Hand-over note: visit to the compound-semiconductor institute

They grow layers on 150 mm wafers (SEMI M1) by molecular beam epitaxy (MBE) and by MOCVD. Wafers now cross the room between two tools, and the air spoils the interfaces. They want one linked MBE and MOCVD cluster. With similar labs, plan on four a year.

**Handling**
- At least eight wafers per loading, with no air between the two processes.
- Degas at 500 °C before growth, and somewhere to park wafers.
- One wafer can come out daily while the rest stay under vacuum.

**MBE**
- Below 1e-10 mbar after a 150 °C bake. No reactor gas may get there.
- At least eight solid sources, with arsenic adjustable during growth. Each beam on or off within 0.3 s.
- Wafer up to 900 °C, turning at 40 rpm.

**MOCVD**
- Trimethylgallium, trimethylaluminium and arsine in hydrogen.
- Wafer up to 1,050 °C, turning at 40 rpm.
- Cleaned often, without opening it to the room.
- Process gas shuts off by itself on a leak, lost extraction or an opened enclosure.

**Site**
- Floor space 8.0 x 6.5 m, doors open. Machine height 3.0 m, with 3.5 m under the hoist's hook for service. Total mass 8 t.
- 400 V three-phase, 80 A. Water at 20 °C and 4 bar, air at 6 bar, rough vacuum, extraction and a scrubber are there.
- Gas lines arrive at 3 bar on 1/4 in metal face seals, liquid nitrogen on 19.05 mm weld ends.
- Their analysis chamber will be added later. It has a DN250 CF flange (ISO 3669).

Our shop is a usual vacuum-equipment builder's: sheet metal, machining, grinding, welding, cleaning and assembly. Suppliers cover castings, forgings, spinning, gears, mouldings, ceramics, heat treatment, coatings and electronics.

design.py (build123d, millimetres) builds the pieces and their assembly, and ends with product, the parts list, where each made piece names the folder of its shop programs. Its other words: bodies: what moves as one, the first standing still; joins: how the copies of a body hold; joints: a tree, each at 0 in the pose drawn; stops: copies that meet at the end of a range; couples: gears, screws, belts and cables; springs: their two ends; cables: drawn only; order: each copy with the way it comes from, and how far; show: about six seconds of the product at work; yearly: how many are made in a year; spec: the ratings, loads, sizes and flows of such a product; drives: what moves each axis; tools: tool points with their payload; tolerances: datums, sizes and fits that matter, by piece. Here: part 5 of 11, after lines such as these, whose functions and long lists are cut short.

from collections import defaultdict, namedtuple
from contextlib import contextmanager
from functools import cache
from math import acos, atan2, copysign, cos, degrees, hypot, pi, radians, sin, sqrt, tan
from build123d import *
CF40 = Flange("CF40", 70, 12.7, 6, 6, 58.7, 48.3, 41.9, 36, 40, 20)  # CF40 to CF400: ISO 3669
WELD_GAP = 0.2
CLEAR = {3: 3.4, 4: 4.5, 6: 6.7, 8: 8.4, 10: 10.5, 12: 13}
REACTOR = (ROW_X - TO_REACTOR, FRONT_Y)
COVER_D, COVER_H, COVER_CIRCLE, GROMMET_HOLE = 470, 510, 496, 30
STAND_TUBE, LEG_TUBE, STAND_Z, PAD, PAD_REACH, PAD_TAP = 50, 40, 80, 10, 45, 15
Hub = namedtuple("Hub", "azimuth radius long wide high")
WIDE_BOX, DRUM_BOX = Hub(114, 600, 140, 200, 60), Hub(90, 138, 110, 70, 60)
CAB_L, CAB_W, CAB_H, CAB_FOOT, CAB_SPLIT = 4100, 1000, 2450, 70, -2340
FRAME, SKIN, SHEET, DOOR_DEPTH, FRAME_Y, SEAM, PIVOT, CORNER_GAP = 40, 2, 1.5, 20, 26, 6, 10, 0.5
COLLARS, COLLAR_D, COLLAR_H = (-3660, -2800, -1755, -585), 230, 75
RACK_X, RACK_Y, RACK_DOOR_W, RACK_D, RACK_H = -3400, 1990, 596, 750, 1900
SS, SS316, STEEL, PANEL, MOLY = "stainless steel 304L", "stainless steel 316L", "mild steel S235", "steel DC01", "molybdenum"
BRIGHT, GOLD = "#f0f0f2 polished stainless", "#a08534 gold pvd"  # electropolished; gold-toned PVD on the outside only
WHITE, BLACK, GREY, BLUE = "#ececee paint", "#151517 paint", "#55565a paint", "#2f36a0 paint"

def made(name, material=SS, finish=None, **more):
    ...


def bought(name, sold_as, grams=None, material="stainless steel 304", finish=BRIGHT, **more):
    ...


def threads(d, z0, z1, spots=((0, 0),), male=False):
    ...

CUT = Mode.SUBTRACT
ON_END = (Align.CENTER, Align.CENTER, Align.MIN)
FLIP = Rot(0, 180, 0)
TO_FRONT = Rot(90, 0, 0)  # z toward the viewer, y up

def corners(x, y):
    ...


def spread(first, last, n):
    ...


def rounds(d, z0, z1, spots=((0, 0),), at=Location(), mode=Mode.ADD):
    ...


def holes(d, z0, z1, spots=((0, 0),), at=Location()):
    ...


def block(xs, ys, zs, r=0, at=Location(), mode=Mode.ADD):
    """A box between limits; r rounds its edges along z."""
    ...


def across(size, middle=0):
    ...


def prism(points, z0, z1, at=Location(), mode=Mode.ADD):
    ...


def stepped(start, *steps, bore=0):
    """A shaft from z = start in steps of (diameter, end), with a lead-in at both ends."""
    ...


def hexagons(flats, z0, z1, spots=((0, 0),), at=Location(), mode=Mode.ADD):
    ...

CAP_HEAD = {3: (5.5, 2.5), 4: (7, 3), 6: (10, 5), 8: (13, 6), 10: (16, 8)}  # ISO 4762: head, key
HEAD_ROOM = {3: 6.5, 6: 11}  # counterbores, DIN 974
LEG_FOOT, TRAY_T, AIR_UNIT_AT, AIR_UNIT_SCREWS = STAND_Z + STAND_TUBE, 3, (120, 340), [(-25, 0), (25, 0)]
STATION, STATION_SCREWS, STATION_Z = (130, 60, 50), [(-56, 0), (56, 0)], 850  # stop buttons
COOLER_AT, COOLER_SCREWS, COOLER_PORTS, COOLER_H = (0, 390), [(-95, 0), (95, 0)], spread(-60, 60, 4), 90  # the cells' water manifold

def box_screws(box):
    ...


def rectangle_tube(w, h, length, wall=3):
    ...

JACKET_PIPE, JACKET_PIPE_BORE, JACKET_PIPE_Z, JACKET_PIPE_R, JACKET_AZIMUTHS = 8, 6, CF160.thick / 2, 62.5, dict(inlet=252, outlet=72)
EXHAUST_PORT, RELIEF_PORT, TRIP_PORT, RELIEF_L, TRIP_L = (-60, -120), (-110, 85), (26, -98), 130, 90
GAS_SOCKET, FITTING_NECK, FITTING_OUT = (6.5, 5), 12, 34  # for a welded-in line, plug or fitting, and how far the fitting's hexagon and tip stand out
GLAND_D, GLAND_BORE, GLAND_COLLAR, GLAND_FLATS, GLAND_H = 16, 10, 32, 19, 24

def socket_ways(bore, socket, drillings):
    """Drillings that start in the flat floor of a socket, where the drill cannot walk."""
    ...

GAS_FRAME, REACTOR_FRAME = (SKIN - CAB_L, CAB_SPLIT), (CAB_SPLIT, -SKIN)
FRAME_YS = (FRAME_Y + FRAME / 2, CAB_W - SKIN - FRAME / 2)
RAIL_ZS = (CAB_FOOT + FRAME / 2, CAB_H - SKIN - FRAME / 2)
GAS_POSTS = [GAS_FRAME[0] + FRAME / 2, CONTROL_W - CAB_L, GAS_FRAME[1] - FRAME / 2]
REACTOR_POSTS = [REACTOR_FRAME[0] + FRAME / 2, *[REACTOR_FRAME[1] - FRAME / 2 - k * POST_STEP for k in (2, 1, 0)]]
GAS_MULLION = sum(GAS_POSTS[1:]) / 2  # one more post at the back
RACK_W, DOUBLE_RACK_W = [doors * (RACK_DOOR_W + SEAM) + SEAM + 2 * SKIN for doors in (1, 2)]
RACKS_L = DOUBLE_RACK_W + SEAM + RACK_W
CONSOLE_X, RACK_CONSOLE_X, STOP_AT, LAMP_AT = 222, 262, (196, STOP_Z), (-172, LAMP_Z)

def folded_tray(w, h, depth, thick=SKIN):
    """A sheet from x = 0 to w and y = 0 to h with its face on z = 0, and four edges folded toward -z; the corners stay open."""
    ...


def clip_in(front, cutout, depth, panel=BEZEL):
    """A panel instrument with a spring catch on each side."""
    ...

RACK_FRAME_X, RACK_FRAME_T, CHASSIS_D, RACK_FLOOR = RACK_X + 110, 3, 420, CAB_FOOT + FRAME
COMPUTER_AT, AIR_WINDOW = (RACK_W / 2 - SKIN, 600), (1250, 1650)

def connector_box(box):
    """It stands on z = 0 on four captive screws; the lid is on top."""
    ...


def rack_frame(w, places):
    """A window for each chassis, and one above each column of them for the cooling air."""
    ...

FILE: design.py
@made("Computer frame", PANEL, GREY)
def make_computer_frame():
    return rack_frame(RACK_W - 2 * SKIN, [("Growth computer", COMPUTER_AT)])


# ---------------------------------------------------------------- gas system

SEAT, SEAT_SCREWS, SIDE_PORT, GAS_BORE, SEAL_D, MFC_PORTS = 28.5, 21.8, 7.75, 4.6, 7.4, 92  # surface mount 1.125 in with C-seals, SEMI F86
MANIFOLD_T, SUPPLY_BLOCK, DIVERT_BLOCK, HEADER_Y, LOW_BORE, HIGH_BORE, PAST_PORT = 30, (360, 145), (140, 60), 42, 7, 14, 2.5
MFC_XS = dict(vent=-80, push=-40, gallium=0, aluminium=40, sweep=80, hydride=130)
INLET_VALVES = dict(hydrogen=Pos(-155, HEADER_Y), nitrogen=Pos(-120, HEADER_Y), hydride=Pos(MFC_XS["hydride"], 18) * Rot(0, 0, 90))
MANIFOLD_GRIP = 14  # under the heads of its screws
DIVERT_XS, SUPPLY_SCREWS, DIVERT_SCREWS = across(40), [(-160, 110), (165, 110)], [(-55, -20), (55, 20)]
SUPPLY_AT, DIVERT_AT, ISLAND_AT, DETECTOR_AT = (-330, 1080), (210, 1500), (-400, 1590), (480, 1700)  # on the panel, from its middle and the floor
SOURCE_XS, REGULATOR_Z = (60, 360), 1250
SEAL_DEPTH, LINE_Z, LINE_END, BLOCK_PORTS, VALVE_BLOCK_SCREWS = 0.6, 12.7, 45, across(50), [(-58, 0), (58, 0)]
PURGE_AT, SWITCH_AT = (SUPPLY_AT[0] + MFC_XS["hydride"], 960), (SUPPLY_AT[0] + MFC_XS["hydride"] - BLOCK_PORTS[1], 1370)
SOURCE_VALVES = [(x - BLOCK_PORTS[1], 1020) for x in SOURCE_XS]
BATH, BATH_Y, BATH_WELL, BUBBLER_D, BUBBLER_H, BUBBLER_STUBS = (230, 300, 450), 370, 170, 90, 290, across(50)
BATH_SCREWS, REGULATOR_SCREWS = corners(BATH[0] / 2 + 10, 120), [(-24, 0), (24, 0)]


def flat(at, *spots):
    return [tuple((at * Pos(*spot)).position)[:2] for spot in spots]


def ports_up(spots, level):
    holes(GAS_BORE - 0.2, level, MANIFOLD_T, spots)
    holes(SEAL_D, MANIFOLD_T - SEAL_DEPTH, MANIFOLD_T, spots)


def supply_bores():
    """The header's mouth is plugged. Carrier and purge gases enter from below and the hydride from the right; all that leaves at the top has passed a flow controller."""
    half, top, (x, y) = SUPPLY_BLOCK[0] / 2, SUPPLY_BLOCK[1], flat(INLET_VALVES["hydride"], (0, -SIDE_PORT))[0]
    lines = [((-half, HEADER_Y), (MFC_XS["sweep"] + PAST_PORT, HEADER_Y)), ((half, y), (x - PAST_PORT, y)), ((MFC_XS["hydride"], 0), (MFC_XS["hydride"], HEADER_Y + PAST_PORT))]
    lines += [flat(INLET_VALVES[gas], (0, -HEADER_Y), (0, PAST_PORT - SIDE_PORT)) for gas in ("hydrogen", "nitrogen")]
    lines += [((x, top), (x, HEADER_Y + MFC_PORTS - PAST_PORT)) for x in MFC_XS.values()]
    return [[(*spot, LOW_BORE) for spot in line] for line in lines]


def divert_bores():
    """Run and vent from end to end; each source comes in under the vent."""
    return [[(x, y, HIGH_BORE) for x in across(DIVERT_BLOCK[0])] for y in across(2 * SIDE_PORT)] + [[(x, y, LOW_BORE) for y in (-DIVERT_BLOCK[1] / 2, PAST_PORT)] for x in DIVERT_XS]


def divert_mouths():
    """The drillings, and vent and run once more from their far ends."""
    return divert_bores() + [bore[::-1] for bore in divert_bores()[:2]]


VALVE_SCREWS, MFC_SCREWS = corners(SEAT_SCREWS / 2, SEAT_SCREWS / 2), [(x, y) for x in across(SEAT_SCREWS) for y in (0, MFC_PORTS)]


def manifold_screws(spots):
    holes(CLEAR[6], 0, MANIFOLD_T, spots)
    holes(HEAD_ROOM[6], MANIFOLD_GRIP, MANIFOLD_T, spots)


@made("Supply manifold", SS316)
def make_supply_manifold():
    with BuildPart() as manifold:
        block(across(SUPPLY_BLOCK[0]), (0, SUPPLY_BLOCK[1]), (0, MANIFOLD_T))
        socket_ways(GAS_BORE, GAS_SOCKET, supply_bores())
        seats = [(at, -SIDE_PORT, VALVE_SCREWS) for at in INLET_VALVES.values()] + [(Pos(x, HEADER_Y), MFC_PORTS, MFC_SCREWS) for x in MFC_XS.values()]
        for at, other, spots in seats:
            ports_up(flat(at, (0, 0), (0, other)), LOW_BORE)
            holes(4, MANIFOLD_T - 9, MANIFOLD_T, spots, at)
        manifold_screws(SUPPLY_SCREWS)
    return manifold.part


@made("Divert manifold", SS316)
def make_divert_manifold():
    with BuildPart() as manifold:
        block(across(DIVERT_BLOCK[0]), across(DIVERT_BLOCK[1]), (0, MANIFOLD_T))
        socket_ways(GAS_BORE, GAS_SOCKET, divert_mouths())
        for x in DIVERT_XS:
            ports_up([(x, 0)], LOW_BORE)
            ports_up([(x, y) for y in across(2 * SIDE_PORT)], HIGH_BORE)
            holes(4, MANIFOLD_T - 9, MANIFOLD_T, VALVE_SCREWS, Pos(x, 0))
        manifold_screws(DIVERT_SCREWS)
    return manifold.part


def captive_screws(d, spots, flange):
    rounds(d, -1.5 * d, 0, spots)
    rounds(CAP_HEAD[d][0] - 0.5, flange, flange + d, spots)
    hexagons(CAP_HEAD[d][1], flange + d / 2, flange + d, spots, mode=CUT)


def screwed_unit(name, sold_as, grams, d, spots, material="stainless steel 316", finish=BRIGHT):
    return bought(name, f"{sold_as}, with captive screws", grams, material, finish, threads=threads(d, 0, -1.5 * d, spots, male=True))


@screwed_unit("Stop station", "control station with emergency stop button and hold-to-run button, two contacts each, sealed foot", 380, 6, STATION_SCREWS, "PA6", GREY)
def make_stop_station():
    """The two in the glove box are a two-hand control for the reactor's lid and the antechamber's inner gate."""
    long, wide, high = STATION
    with BuildPart() as station:
        block(across(long), across(wide), (0, 4), 5)
        block(across(long - 36), across(wide), (0, high), 5)
        rounds(22, high, high + 10, [(-20, 0), (26, 0)])
        rounds(40, high + 10, high + 24, [(-20, 0)])
        captive_screws(6, STATION_SCREWS, 4)
    return station.part


@screwed_unit("Water manifold", "cooling water manifold for two loops, with flow switches 24 V and couplings for the site", 1800, 6, COOLER_SCREWS, finish=BLACK)
def make_water_manifold():
    with BuildPart() as manifold:
        block(across(210), across(50), (0, 4), 5)
        block(across(160), across(50), (0, COOLER_H - 25), 5)
        rounds(16, COOLER_H - 25, COOLER_H, [(x, 0) for x in COOLER_PORTS])
        rounds(22, -65, 0, [(x, 35) for x in across(80)], TO_FRONT)
        captive_screws(6, COOLER_SCREWS, 4)
    return manifold.part


GAS_VALVE_H, MFC_H = 78, 126


def sealed_ports(ys, deep):
    """Each has a metal C-seal, drawn as squeezed; half of it stands in the manifold's recess."""
    rounds(SEAL_D - 0.1, -SEAL_DEPTH, 0, [(0, y) for y in ys])
    holes(GAS_BORE, -SEAL_DEPTH, deep, [(0, y) for y in ys])


def gas_valve(*ports):
    with BuildPart() as valve:
        block(across(SEAT), across(SEAT), (0, 8), 2)
        stepped(7, (20, 38), (26, GAS_VALVE_H - 8), (10, GAS_VALVE_H))
        captive_screws(4, VALVE_SCREWS, 8)
        sealed_ports(ports, 6)
        block(across(3), (min(ports), max(ports)), (3, 6), mode=CUT)
    return valve.part


@screwed_unit("Inlet valve", "surface mount gas part 1.125 with C-seals, two-port valve, air to open", 280, 4, VALVE_SCREWS)
def make_inlet_valve():
    return gas_valve(0, -SIDE_PORT)


@screwed_unit("Divert valve", "surface mount gas part 1.125 with C-seals, three-port valve, air to run, spring to vent", 280, 4, VALVE_SCREWS)
def make_divert_valve():
    return gas_valve(-SIDE_PORT, 0, SIDE_PORT)


@screwed_unit("Flow controller", "surface mount mass flow controller 1.125 with C-seals, ports 92, range set from 0.1 to 10 slm, 24 V 5 W", 520, 4, MFC_SCREWS)
def make_flow_controller():
    with BuildPart() as controller:
        block(across(SEAT), across(105, MFC_PORTS / 2), (0, 25), 2)
        block(across(SEAT - 2), across(80, MFC_PORTS / 2), (25, MFC_H), 3)
        captive_screws(4, MFC_SCREWS, 25)
        sealed_ports((0, MFC_PORTS), 12)
        block(across(3), (0, MFC_PORTS), (9, 12), mode=CUT)
    return controller.part


@screwed_unit("Pressure controller", "back pressure controller with face seals 1/4, 124 long, 24 V 5 W", 700, 6, REGULATOR_SCREWS)
def make_pressure_controller():
    with BuildPart() as controller:
        block(across(64), across(40), (0, 3), 3)
        block(across(26), across(76), (0, 110), 3)
        hexagons(16, -62, 62, [(0, LINE_Z)], TO_FRONT)
        captive_screws(6, REGULATOR_SCREWS, 3)
    return controller.part


def line_valves(heads, lines, screws):
    """Diaphragm valves in one body on a foot; each line through it ends in two face seals."""
    with BuildPart() as valves:
        block(across(2 * screws[1][0] + 16), across(40), (0, 3), 3)
        block(across(32 * heads), across(50), (0, 26), 3)
        hexagons(16, -LINE_END, LINE_END, [(x, LINE_Z) for x in lines], TO_FRONT)
        rounds(28, 26, GAS_VALVE_H, [(32 * k - 16 * (heads - 1), 0) for k in range(heads)])
        block(across(32 * heads - 16), across(12), (GAS_VALVE_H - 10, GAS_VALVE_H))  # the pilot air's way to all heads
        holes(GAS_BORE, -LINE_END, LINE_END, [(x, LINE_Z) for x in lines], TO_FRONT)
        captive_screws(6, screws, 3)
    return valves.part


@screwed_unit("Hydride purge valve", "diaphragm valve with check valve and face seals 1/4, air to open", 450, 6, REGULATOR_SCREWS)
def make_hydride_purge_valve():
    return line_valves(1, [0], REGULATOR_SCREWS)


@screwed_unit("Four-way valve", "cross-over block of four diaphragm valves with face seals 1/4, two opened by air and two by springs", 1300, 6, VALVE_BLOCK_SCREWS)
def make_four_way_valve():
    """Without air it shuts a bubbler off and leads the carrier past it; or it sends the hydride to the vent, and carrier through the run line in its place."""
    return line_valves(2, BLOCK_PORTS, VALVE_BLOCK_SCREWS)


@screwed_unit("Source bath", "thermostat bath for one bubbler, -10 to 40 C, 230 V 300 W", 19000, 6, BATH_SCREWS)
def make_source_bath():
    wide, deep, high = BATH
    with BuildPart() as bath:
        block(across(wide + 40), across(deep - 20), (0, 4), 5)
        block(across(wide), across(deep), (0, high), 10)
        block(across(120), (-deep / 2 - 4, 0), (high - 110, high - 40))
        holes(BUBBLER_D + 2, high - BATH_WELL, high)
        captive_screws(6, BATH_SCREWS, 4)
    return bath.part


@bought("Bubbler", "metal-organic bubbler 1 l with dip tube, two hand valves and face seals 1/4", 2900, "stainless steel 316")
def make_bubbler():
    with BuildPart() as bubbler:
        rounds(BUBBLER_D, 0, 200)
        fillet(bubbler.edges().filter_by(GeomType.CIRCLE), 6)
        for x in BUBBLER_STUBS:
            rounds(12, 200, BUBBLER_H, [(x, 0)])
            block(across(26, x), across(26), (225, 265))
            rounds(34, 13, 48, [(x, 245)], TO_FRONT)
    return bubbler.part


ISLAND, DETECTOR, REACTOR_BOX = Hub(0, 0, 140, 200, 30), Hub(0, 0, 94, 70, 60), WIDE_BOX._replace(azimuth=0, radius=0)
PILOT_YS = spread(-72, 72, 9)


@screwed_unit("Valve island", "valve island with nine 3/2 solenoid pilot valves and flow controls, bus node and ten sockets, 24 V 15 W", 1700, 6, box_screws(ISLAND), "aluminium", "aluminium")
def make_valve_island():
    with BuildPart() as island:
        add(connector_box(ISLAND))
        for y in PILOT_YS:
            block(across(90), across(16, y), (ISLAND.high, 2 * ISLAND.high), 2)
    return island.part


@screwed_unit("Gas detector", "hydride and hydrogen detector with exhaust flow switch, relay outputs, 24 V 5 W", 700, 6, STATION_SCREWS, "ABS", "#d9b520 plastic")
def make_gas_detector():
    """One watches the gas bay; the other hangs under the roof of the reactor's bay, between the exhaust collars."""
    with BuildPart() as detector:
        block(*map(across, STATION[:2]), (0, 4), 5)
        block(across(DETECTOR.long), across(DETECTOR.wide), (0, DETECTOR.high), 6)
        captive_screws(6, STATION_SCREWS, 4)
        rounds(28, -DETECTOR.wide / 2 - 30, 0, [(x, DETECTOR.high / 2) for x in across(36)], TO_FRONT)
    return detector.part


SERVICE_XS, SERVICE_W, SERVICE_H, SERVICE_D, SERVICE_T, SERVICE_BEND, WATER_WAYS = spread(-125, 125, 6), 360, 250, 80, 4, 6, 4


@made("Service bracket", SS, "stainless")
def make_service_bracket():
    """It holds the unions for the site's lines inside the exhausted cabinet, with room for two spanners behind a rear panel. Their weld ends rise through it."""
    with BuildPart() as bracket:
        with BuildSketch(Plane.XZ) as section:
            for inset, mode in ((0, Mode.ADD), (SERVICE_T, CUT)):
                RectangleRounded(SERVICE_W - 2 * inset, 2 * (SERVICE_H - inset), SERVICE_BEND + SERVICE_T - inset, mode=mode)
        extrude(section.sketch, SERVICE_D / 2, both=True)
        split(bisect_by=Plane.XY)
        holes(JACKET_PIPE + 0.5, SERVICE_H - SERVICE_T, SERVICE_H, [(x, 0) for x in SERVICE_XS])
    return bracket.part


DRY_PUMP, DRY_PUMP_INLET, HEATER_SUPPLY = (280, 620, 400), -130, (300, 420, 380)
DRY_PUMP_SCREWS, HEATER_SUPPLY_SCREWS = corners(DRY_PUMP[0] / 2 + 12, 250), corners(HEATER_SUPPLY[0] / 2 + 12, 170)
PUMP_INLET, FORELINE_REACH, FORELINE_VALVE_H = Pos(0, DRY_PUMP_INLET, DRY_PUMP[2]), 88, 210


@screwed_unit("Process pump", "dry process pump 100 m3/h, water-cooled, 400 V 2.2 kW, exhaust KF25, with a running contact and a bellows-sealed foreline shut-off valve ISO-K63 "
              "on its inlet (air to open, spring to shut)", 99000, 6, DRY_PUMP_SCREWS, "steel", GREY)
def make_process_pump():
    """The angle valve on its inlet parts it from the reactor whenever the lid is not shut."""
    (wide, long, high), side = DRY_PUMP, PUMP_INLET * Pos(0, 0, FORELINE_REACH) * Rot(0, 90, 0)
    with BuildPart() as pump:
        block(across(wide + 48), across(long - 80), (0, 5), 5)
        block(across(wide), across(long), (0, high - 40), 12)
        for d, zs in ((76, (-40, 140)), (95, across(24)), (86, (140, FORELINE_VALVE_H))):
            rounds(d, *zs, at=PUMP_INLET)
        rounds(CF40.tube, 0, FORELINE_REACH, at=side)
        rounds(CF40.od, FORELINE_REACH - CF40.thick, FORELINE_REACH, at=side)
        holes(63, -60, FORELINE_REACH + 30, at=PUMP_INLET)
        holes(CF40.bore, 0, FORELINE_REACH, at=side)
        for d, y in ((28, long / 2), (40, long / 2 + 37)):
            rounds(d, -y, -long / 2 - 40, [(0, 150)], TO_FRONT)
        holes(24, 20 - long / 2, -long / 2 - 40, [(0, 150)], TO_FRONT)
        captive_screws(6, DRY_PUMP_SCREWS, 5)
    return pump.part


@screwed_unit("Heater supply", "water-cooled three-zone heater supply, 400 V in, three phases of 60 V 160 A in star, 12 kW", 58000, 6, HEATER_SUPPLY_SCREWS, "steel", GREY)
def make_heater_supply():
    wide, long, high = HEATER_SUPPLY
    with BuildPart() as supply:
        block(across(wide + 48), across(long - 40), (0, 5), 5)
        block(across(wide), across(long), (0, high - 30), 8)
        block(across(80), across(220), (high - 30, high), 6)  # terminal cover
        captive_screws(6, HEATER_SUPPLY_SCREWS, 5)
    return supply.part


# ---------------------------------------------------------------- inside the long cabinet

BAY_Z, BAY_D = CAB_FOOT + TRAY_T, FRAME_YS[1] - FRAME_YS[0] - FRAME
GAS_PANEL_X, GAS_PANEL_Y, GAS_PANEL_ZS, GAS_PANEL_W = sum(GAS_POSTS[1:]) / 2, 560, (900, 1800), GAS_POSTS[2] - GAS_POSTS[1] - SKIN
PLATE_XS, PLATE_Y, PLATE_TOP = (GAS_FRAME[0] + 12, GAS_POSTS[1] - SKIN / 2), 480, 1800
TRUNK, TRUNK_Y, GROMMETS, PIPE_ZS, PIPE_Y = (100, 60), 130, [(300, 700), (300, 1600)], spread(2100, 2260, 5), 500
GAS_SERVICE, WATER_SERVICE, ENTRY_AT, ENTRY = ((GAS_POSTS[1] + GAS_MULLION) / 2, 880), (sum(REACTOR_POSTS[:2]) / 2, 880), (-3900, 370), (112, 46)
DRY_PUMP_AT, HEATER_SUPPLY_AT, REACTOR_BOX_AT = (REACTOR_POSTS[2], REACTOR[1] + EXHAUST_PORT[1] - DRY_PUMP_INLET), (-230, REACTOR[1]), (-1500, 400)
CYLINDER_ISLAND_AT, FLOOR_TRUNK_X = (REACTOR_BOX_AT[0], 640), RACK_X + 250
TRUNK_L, FLOOR_TRUNK_Y = GAS_PANEL_W + 40, CAB_W + 20
BATHS_AT = [(GAS_PANEL_X + x, BATH_Y) for x in SOURCE_XS]


def floor_place(frame):
    """The tray lies open side up on the sills."""
    return Pos(frame[1] - SKIN, FRAME_YS[0] + FRAME / 2, CAB_FOOT) * FLIP


def floor_tray(frame, service, screws):
    """Places are the cabinet's own. Gives the way from them to the tray's."""
    at = floor_place(frame).inverse()
    folded_tray(frame[1] - frame[0] - 2 * SKIN, BAY_D, FRAME, TRAY_T)
    holes(GROMMET_HOLE, CAB_FOOT, BAY_Z, [(service[0] + x, service[1]) for x in SERVICE_XS], at)
    holes(6, CAB_FOOT, BAY_Z, [spot for centre, spots in screws for spot in flat(Pos(*centre), *spots)], at)
    return at


@made("Gas floor", SS, "stainless")
def make_gas_floor():
    with BuildPart() as floor:
        at = floor_tray(GAS_FRAME, GAS_SERVICE, [(centre, BATH_SCREWS) for centre in BATHS_AT])
        block(*map(across, ENTRY, ENTRY_AT), (CAB_FOOT, BAY_Z), at=at, mode=CUT)
    return floor.part


@made("Reactor floor", SS, "stainless")
def make_reactor_floor():
    with BuildPart() as floor:
        at = floor_tray(REACTOR_FRAME, WATER_SERVICE, [(DRY_PUMP_AT, DRY_PUMP_SCREWS), (HEATER_SUPPLY_AT, HEATER_SUPPLY_SCREWS), (REACTOR_BOX_AT, box_screws(REACTOR_BOX)),
                                                       (CYLINDER_ISLAND_AT, box_screws(ISLAND))])
        holes(50, CAB_FOOT, BAY_Z, [(DRY_PUMP_AT[0] + 80, 905)], at)  # for the site's exhaust pipe
    return floor.part


def partition():
    """x runs toward the back of the cabinet, y up from the floor."""
    front, back = FRAME_YS[0] + FRAME / 2, FRAME_YS[1] - FRAME / 2
    block((front, back), (CAB_FOOT + FRAME + 1, RAIL_ZS[1] - FRAME / 2), across(SKIN))
    block((TRUNK_Y + TRUNK[0] / 2, back - 8), (BAY_Z, BAY_Z + FRAME), across(SKIN))
    block((front, TRUNK_Y + TRUNK[0] / 2), (BAY_Z, BAY_Z + TRUNK[1]), across(SKIN), mode=CUT)


@made("Control partition", SS, "stainless")
def make_control_partition():
    with BuildPart() as wall:
        partition()
        holes(GROMMET_HOLE, -SKIN, SKIN, GROMMETS)
    return wall.part


@made("Gas partition", SS, "stainless")
def make_gas_partition():
    with BuildPart() as wall:
        partition()
        holes(GLAND_D + WELD_GAP, -SKIN, SKIN, [(PIPE_Y, z) for z in PIPE_ZS])
    return wall.part


@made("Floor trunk", STEEL, BLACK)
def make_floor_trunk():
    """One keeps the cables out of the gas bay; the other takes them from the cabinet to the racks."""
    return rectangle_tube(*TRUNK, TRUNK_L, 2)


@made("Gas panel", SS, "stainless")
def make_gas_panel():
    seats = [(SUPPLY_AT, SUPPLY_SCREWS), (DIVERT_AT, DIVERT_SCREWS), (ISLAND_AT, box_screws(ISLAND)), (DETECTOR_AT, STATION_SCREWS),
             *[((x, REGULATOR_Z), REGULATOR_SCREWS) for x in SOURCE_XS], (PURGE_AT, REGULATOR_SCREWS), *[(spot, VALVE_BLOCK_SCREWS) for spot in (SWITCH_AT, *SOURCE_VALVES)]]
    with BuildPart() as panel:
        folded_tray(GAS_PANEL_W, GAS_PANEL_ZS[1] - GAS_PANEL_ZS[0], FRAME, TRAY_T)
        holes(6, -TRAY_T, 0, [spot for centre, spots in seats for spot in flat(Pos(*centre), *spots)], Pos(GAS_PANEL_W / 2, -GAS_PANEL_ZS[0]))
    return panel.part


@made("Control plate", SS, "stainless")
def make_control_plate():
    with BuildPart() as plate:
        folded_tray(PLATE_XS[1] - PLATE_XS[0], PLATE_TOP - BAY_Z, FRAME, TRAY_T)
    return plate.part


@bought("Cable entry", "cable entry plate 112 x 46 with three strain reliefs and spring catches", 90, "PA6", "black plastic")
def make_cable_entry():
    with BuildPart() as entry:
        add(clip_in([side + 14 for side in ENTRY], ENTRY, 14, TRAY_T))
        holes(26, -14, 6, [(x, 0) for x in spread(-34, 34, 3)])
    return entry.part


HAT_W, HAT_H, HAT_L = 35, 7.5, 420  # top-hat rail, IEC 60715
GEAR = {"Terminal strip": (400, 60, 66, 25), "Circuit breakers": (312, 85, 74, 16), "Contactor": (55, 114, 136, 3),
        "Control supply": (85, 125, 134, 6), "Stepper drive": (105, 125, 134, 4), "Process controller": (200, 100, 75, 20),
        "Safety relay": (22.5, 100, 120, 4), "Board carrier": (136, 96, 20, 0)}  # width, height, depth, terminals at each end
GEAR_ROWS = {450: ["Terminal strip"], 800: ["Circuit breakers"], 1150: ["Contactor", "Contactor", "Control supply", "Stepper drive"],
             1500: ["Safety relay", "Process controller", "Board carrier"]}
BOARD, BOARD_T, BOARD_POSTS, BOARD_HOLE, BOARD_Z = (130, 90), 1.6, [(x, y) for x in (-60, 11, 60) for y in across(80)], 4, 26
BOARD_INPUTS = ("stop", "doors", "gas", "exhaust", "reactor")
BOARD_TERMINALS = dict({name: (x, -38) for name, x in zip(BOARD_INPUTS, spread(-45, 45, len(BOARD_INPUTS)))}, supply=(-45, 38), valves=(45, 38))


def gear_places():
    """Each device with its middle on the control plate."""
    for z, row in GEAR_ROWS.items():
        for k, name in enumerate(row):
            yield name, (sum(GEAR[left][0] + 15 for left in row[:k]) + GEAR[name][0] / 2 - 200, z)


@bought("Mounting rail", "top-hat rail 35 x 7.5, 420 long, stainless", 150)
def make_mounting_rail():
    with BuildPart() as rail:
        block(across(HAT_L), across(HAT_W), (HAT_H - 1, HAT_H))
        block(across(HAT_L), across(27), (0, HAT_H))
        block(across(HAT_L), across(25), (1, HAT_H), mode=CUT)
    return rail.part


def pole_xs(name):
    wide, high, deep, poles = GEAR[name]
    return spread(-wide / 2, wide / 2, 2 * poles + 1)[1::2]


def rail_device(name):
    """It snaps on the rail; its terminals lie on a step at each end."""
    wide, high, deep, poles = GEAR[name]
    with BuildPart() as device:
        block(across(wide), across(high), (2, 0.7 * deep if poles else deep))
        block(across(wide), across(HAT_W + 0.2), (2, HAT_H), mode=CUT)
        for s in (-1, 1):
            prism([(s * (HAT_W / 2 + 1), HAT_H - 1), (s * (HAT_W / 2 - 0.6), HAT_H - 1), (s * (HAT_W / 2 + 1), 2)], -10, 10, Rot(0, 0, 90) * TO_FRONT)
        if poles:
            block(across(wide), across(high - 36), (HAT_H, deep))
            holes(min(7, 0.6 * wide / poles), 0.7 * deep - 6, deep, [(x, y) for x in pole_xs(name) for y in across(high - 18)])
    return device.part


def rail_unit(name, sold_as, grams):
    return bought(name, f"{sold_as}, with rail catches", grams, "PA6", "#c9cbcc plastic")


@rail_unit("Terminal strip", "terminal strip, ten of 35 mm2 with earth terminals and forty of 2.5 mm2", 900)
def make_terminal_strip():
    return rail_device("Terminal strip")


@rail_unit("Circuit breakers", "main and branch circuit breakers on a comb bar, 400 V: 3-pole C80, feeding 3-pole C40, C25 and C10 and two 2-pole C10", 1750)
def make_circuit_breakers():
    return rail_device("Circuit breakers")


@rail_unit("Contactor", "contactor 3-pole 65 A, coil 24 V DC", 560)
def make_contactor():
    return rail_device("Contactor")


@rail_unit("Control supply", "rail power supply 24 V 20 A 480 W", 1040)
def make_control_supply():
    return rail_device("Control supply")


@rail_unit("Stepper drive", "stepper drive with its own supply, 230 V in, 48 V 5 A, with encoder input and safe torque off", 1100)
def make_stepper_drive():
    return rail_device("Stepper drive")


@rail_unit("Process controller", "PLC with two bus ports, 30 in, 26 out, 200 wide, 24 V", 830)
def make_process_controller():
    return rail_device("Process controller")


@rail_unit("Safety relay", "safety relay 24 V", 190)
def make_safety_relay():
    return rail_device("Safety relay")


@rail_unit("Board carrier", "circuit board carrier 136 x 96 with six snap posts", 110)
def make_board_carrier():
    with BuildPart() as carrier:
        add(rail_device("Board carrier"))
        rounds(7, 10, BOARD_Z, BOARD_POSTS)
        rounds(BOARD_HOLE - 0.2, BOARD_Z, BOARD_Z + BOARD_T, BOARD_POSTS)
        with Locations(*[(*spot, BOARD_Z + BOARD_T) for spot in BOARD_POSTS]):
            Cone(BOARD_HOLE / 2 + 0.4, 1.2, 4, align=ON_END)
    return carrier.part


@made("Interlock board", "FR4", "green plastic")
def make_interlock_board():
    """Five relays in series let the gas valves open: stop buttons, doors, gas detector, exhaust flow, and the reactor's pressure, pump and lid."""
    with BuildPart() as board:
        block(*map(across, BOARD), (0, BOARD_T))
        holes(BOARD_HOLE, 0, BOARD_T, BOARD_POSTS)
    return board.part


# ---------------------------------------------------------------- putting it together

AT = defaultdict(list)  # the places of each piece's copies
BODIES = {"frame": []}
JOINS, JOINTS, STOPS, COUPLES, DRIVES, SPRINGS, CABLES, TOOLS, MATES, FLOWS = ([] for _ in range(10))
ORDER = []
BENCHES = [ORDER]  # the steps of the groups that are being built
X, Y, Z = Vector(1, 0, 0), Vector(0, 1, 0), Vector(0, 0, 1)
ALONG_X, ALONG_Y, TO_RIGHT = Rot(0, 90, 0), Rot(-90, 0, 0), Rot(0, 0, 90) * TO_FRONT
SIDES, OVER_UNDER = (90, -90), (0, 180)
STOUT = ("Turbo pump", "Cryopump", "Diffraction gun", "Flux gauge", "Gas analyser", "Residual gas gauge", "Throttle valve")  # wider than their bolt circles
RACK_FACE = Pos(RACK_FRAME_X, RACK_Y + DOUBLE_RACK_W - SKIN, RACK_FLOOR) * Rot(0, 0, -90) * TO_FRONT
COMPUTER_FACE = Pos(0, RACKS_L - DOUBLE_RACK_W) * RACK_FACE
CONSOLE = Pos(SKIN + SEAM - CAB_L + CONSOLE_X, 0) * TO_FRONT
RACK_CONSOLE = Pos(RACK_X + RACK_D, RACK_Y + RACKS_L - RACK_W + SKIN + RACK_CONSOLE_X) * TO_RIGHT
GAS_PANEL, CONTROL_PLATE = Pos(GAS_PANEL_X, GAS_PANEL_Y) * TO_FRONT, Pos(sum(PLATE_XS) / 2, PLATE_Y) * TO_FRONT
BAY_DETECTOR = Pos(sum(COLLARS[2:]) / 2, FRAME_YS[1] - FRAME / 2 - PAD, RAIL_ZS[1] - FRAME / 2) * TO_FRONT * Rot(0, 0, 180)
VALVES, STATIONS = {}, {}  # the kind and place of each gate, and the place of each stop button on the stands
OUT_BEHIND = Y * 1100  # out through the open back of the cabinet


def point(at, x=0, y=0, z=0):
    return [round(v, 3) for v in (at * Pos(x, y, z)).position]


def way(at, move):
    return (at * Pos(*move)).position - at.position


def listed_way(move):
    return [round(v, 6) for v in move]


def newest(piece):
    return f"{piece}-{len(AT[piece])}"


def place(piece, at, body=None, **joins):
    """A copy, with its joins, such as weld=other copy. Gives its name."""
    AT[piece].append(at)
    name = newest(piece)
    if body:
        BODIES.setdefault(body, []).append(name)
    for kind, others in joins.items():
        JOINS.extend([name, other, kind] for other in ([others] if isinstance(others, str) else others))
    return name


def step(names, *moves):
    """One step of the order; the moves lead from the copies' place outward."""
    entry = {"put": list(names)}
    if BENCHES[-1] and len(moves) == 1:
        entry.update({"from": listed_way(moves[0].normalized()), "travel": round(moves[0].length, 1)})
    elif BENCHES[-1]:
        entry["path"] = [listed_way(move) for move in moves]
    BENCHES[-1].append(entry)


def put(piece, at, out=Z * 60, then=(), body=None, **joins):
    """A copy and its step. out is in the copy's own axes, then in the product's."""
    name = place(piece, at, body, **joins)
    step([name], way(at, out), *then)
    return name


@contextmanager
def aside(name, *moves):
    BENCHES.append([])
    yield
    steps = BENCHES.pop()
    first = not BENCHES[-1]
    BENCHES[-1].append({"group": name, "steps": steps})
    BENCHES[-1].append({"put": ["@" + name]}) if first else step(["@" + name], *moves)


def screws(d, length, at, spots=((0, 0),), body=None, then=(), kind="Cap"):
    step([place(f"{kind} screw M{d}x{length}", at * Pos(*spot), body) for spot in spots], way(at, Z * (length + 12)), *then)


def mirrored(spots):
    return [(-x, y) for x, y in spots]


def joint(name, kind, at, axis=Z, span=None, on="frame", **more):
    JOINTS.append({"name": name, "type": kind, "on": on, "moves": name, "at": point(at), "axis": listed_way(way(at, axis)), **({"range": list(span)} if span else {}), **more})


def drive(name, by, rated, peak, speed, brake=False, **more):
    DRIVES.append({"joint": name, "by": list(by), "rated": rated, "peak": peak, "speed": speed, "brake": brake, **more})


def stops(name, span, low, high=None):
    STOPS.extend({"joint": name, "at": end, "between": list(pair)} for end, pair in zip(span, (low, high or low)))


def flow(of, bar, bore, at, inlet, outlet):
    FLOWS.append({"of": of, "bar": bar, "bore": bore, "in": point(at, *inlet), "out": point(at, *outlet)})


def mate(copy, standard, face):
    MATES.append([copy, standard, point(face), listed_way(way(face, Z))])


def unit(fixed, moving, at, body, out=Z * 60, then=(), on=None, **joins):
    pair = [place(fixed, at, on, **joins), place(moving, at, body)]
    step(pair, way(at, out), *then)
    return pair
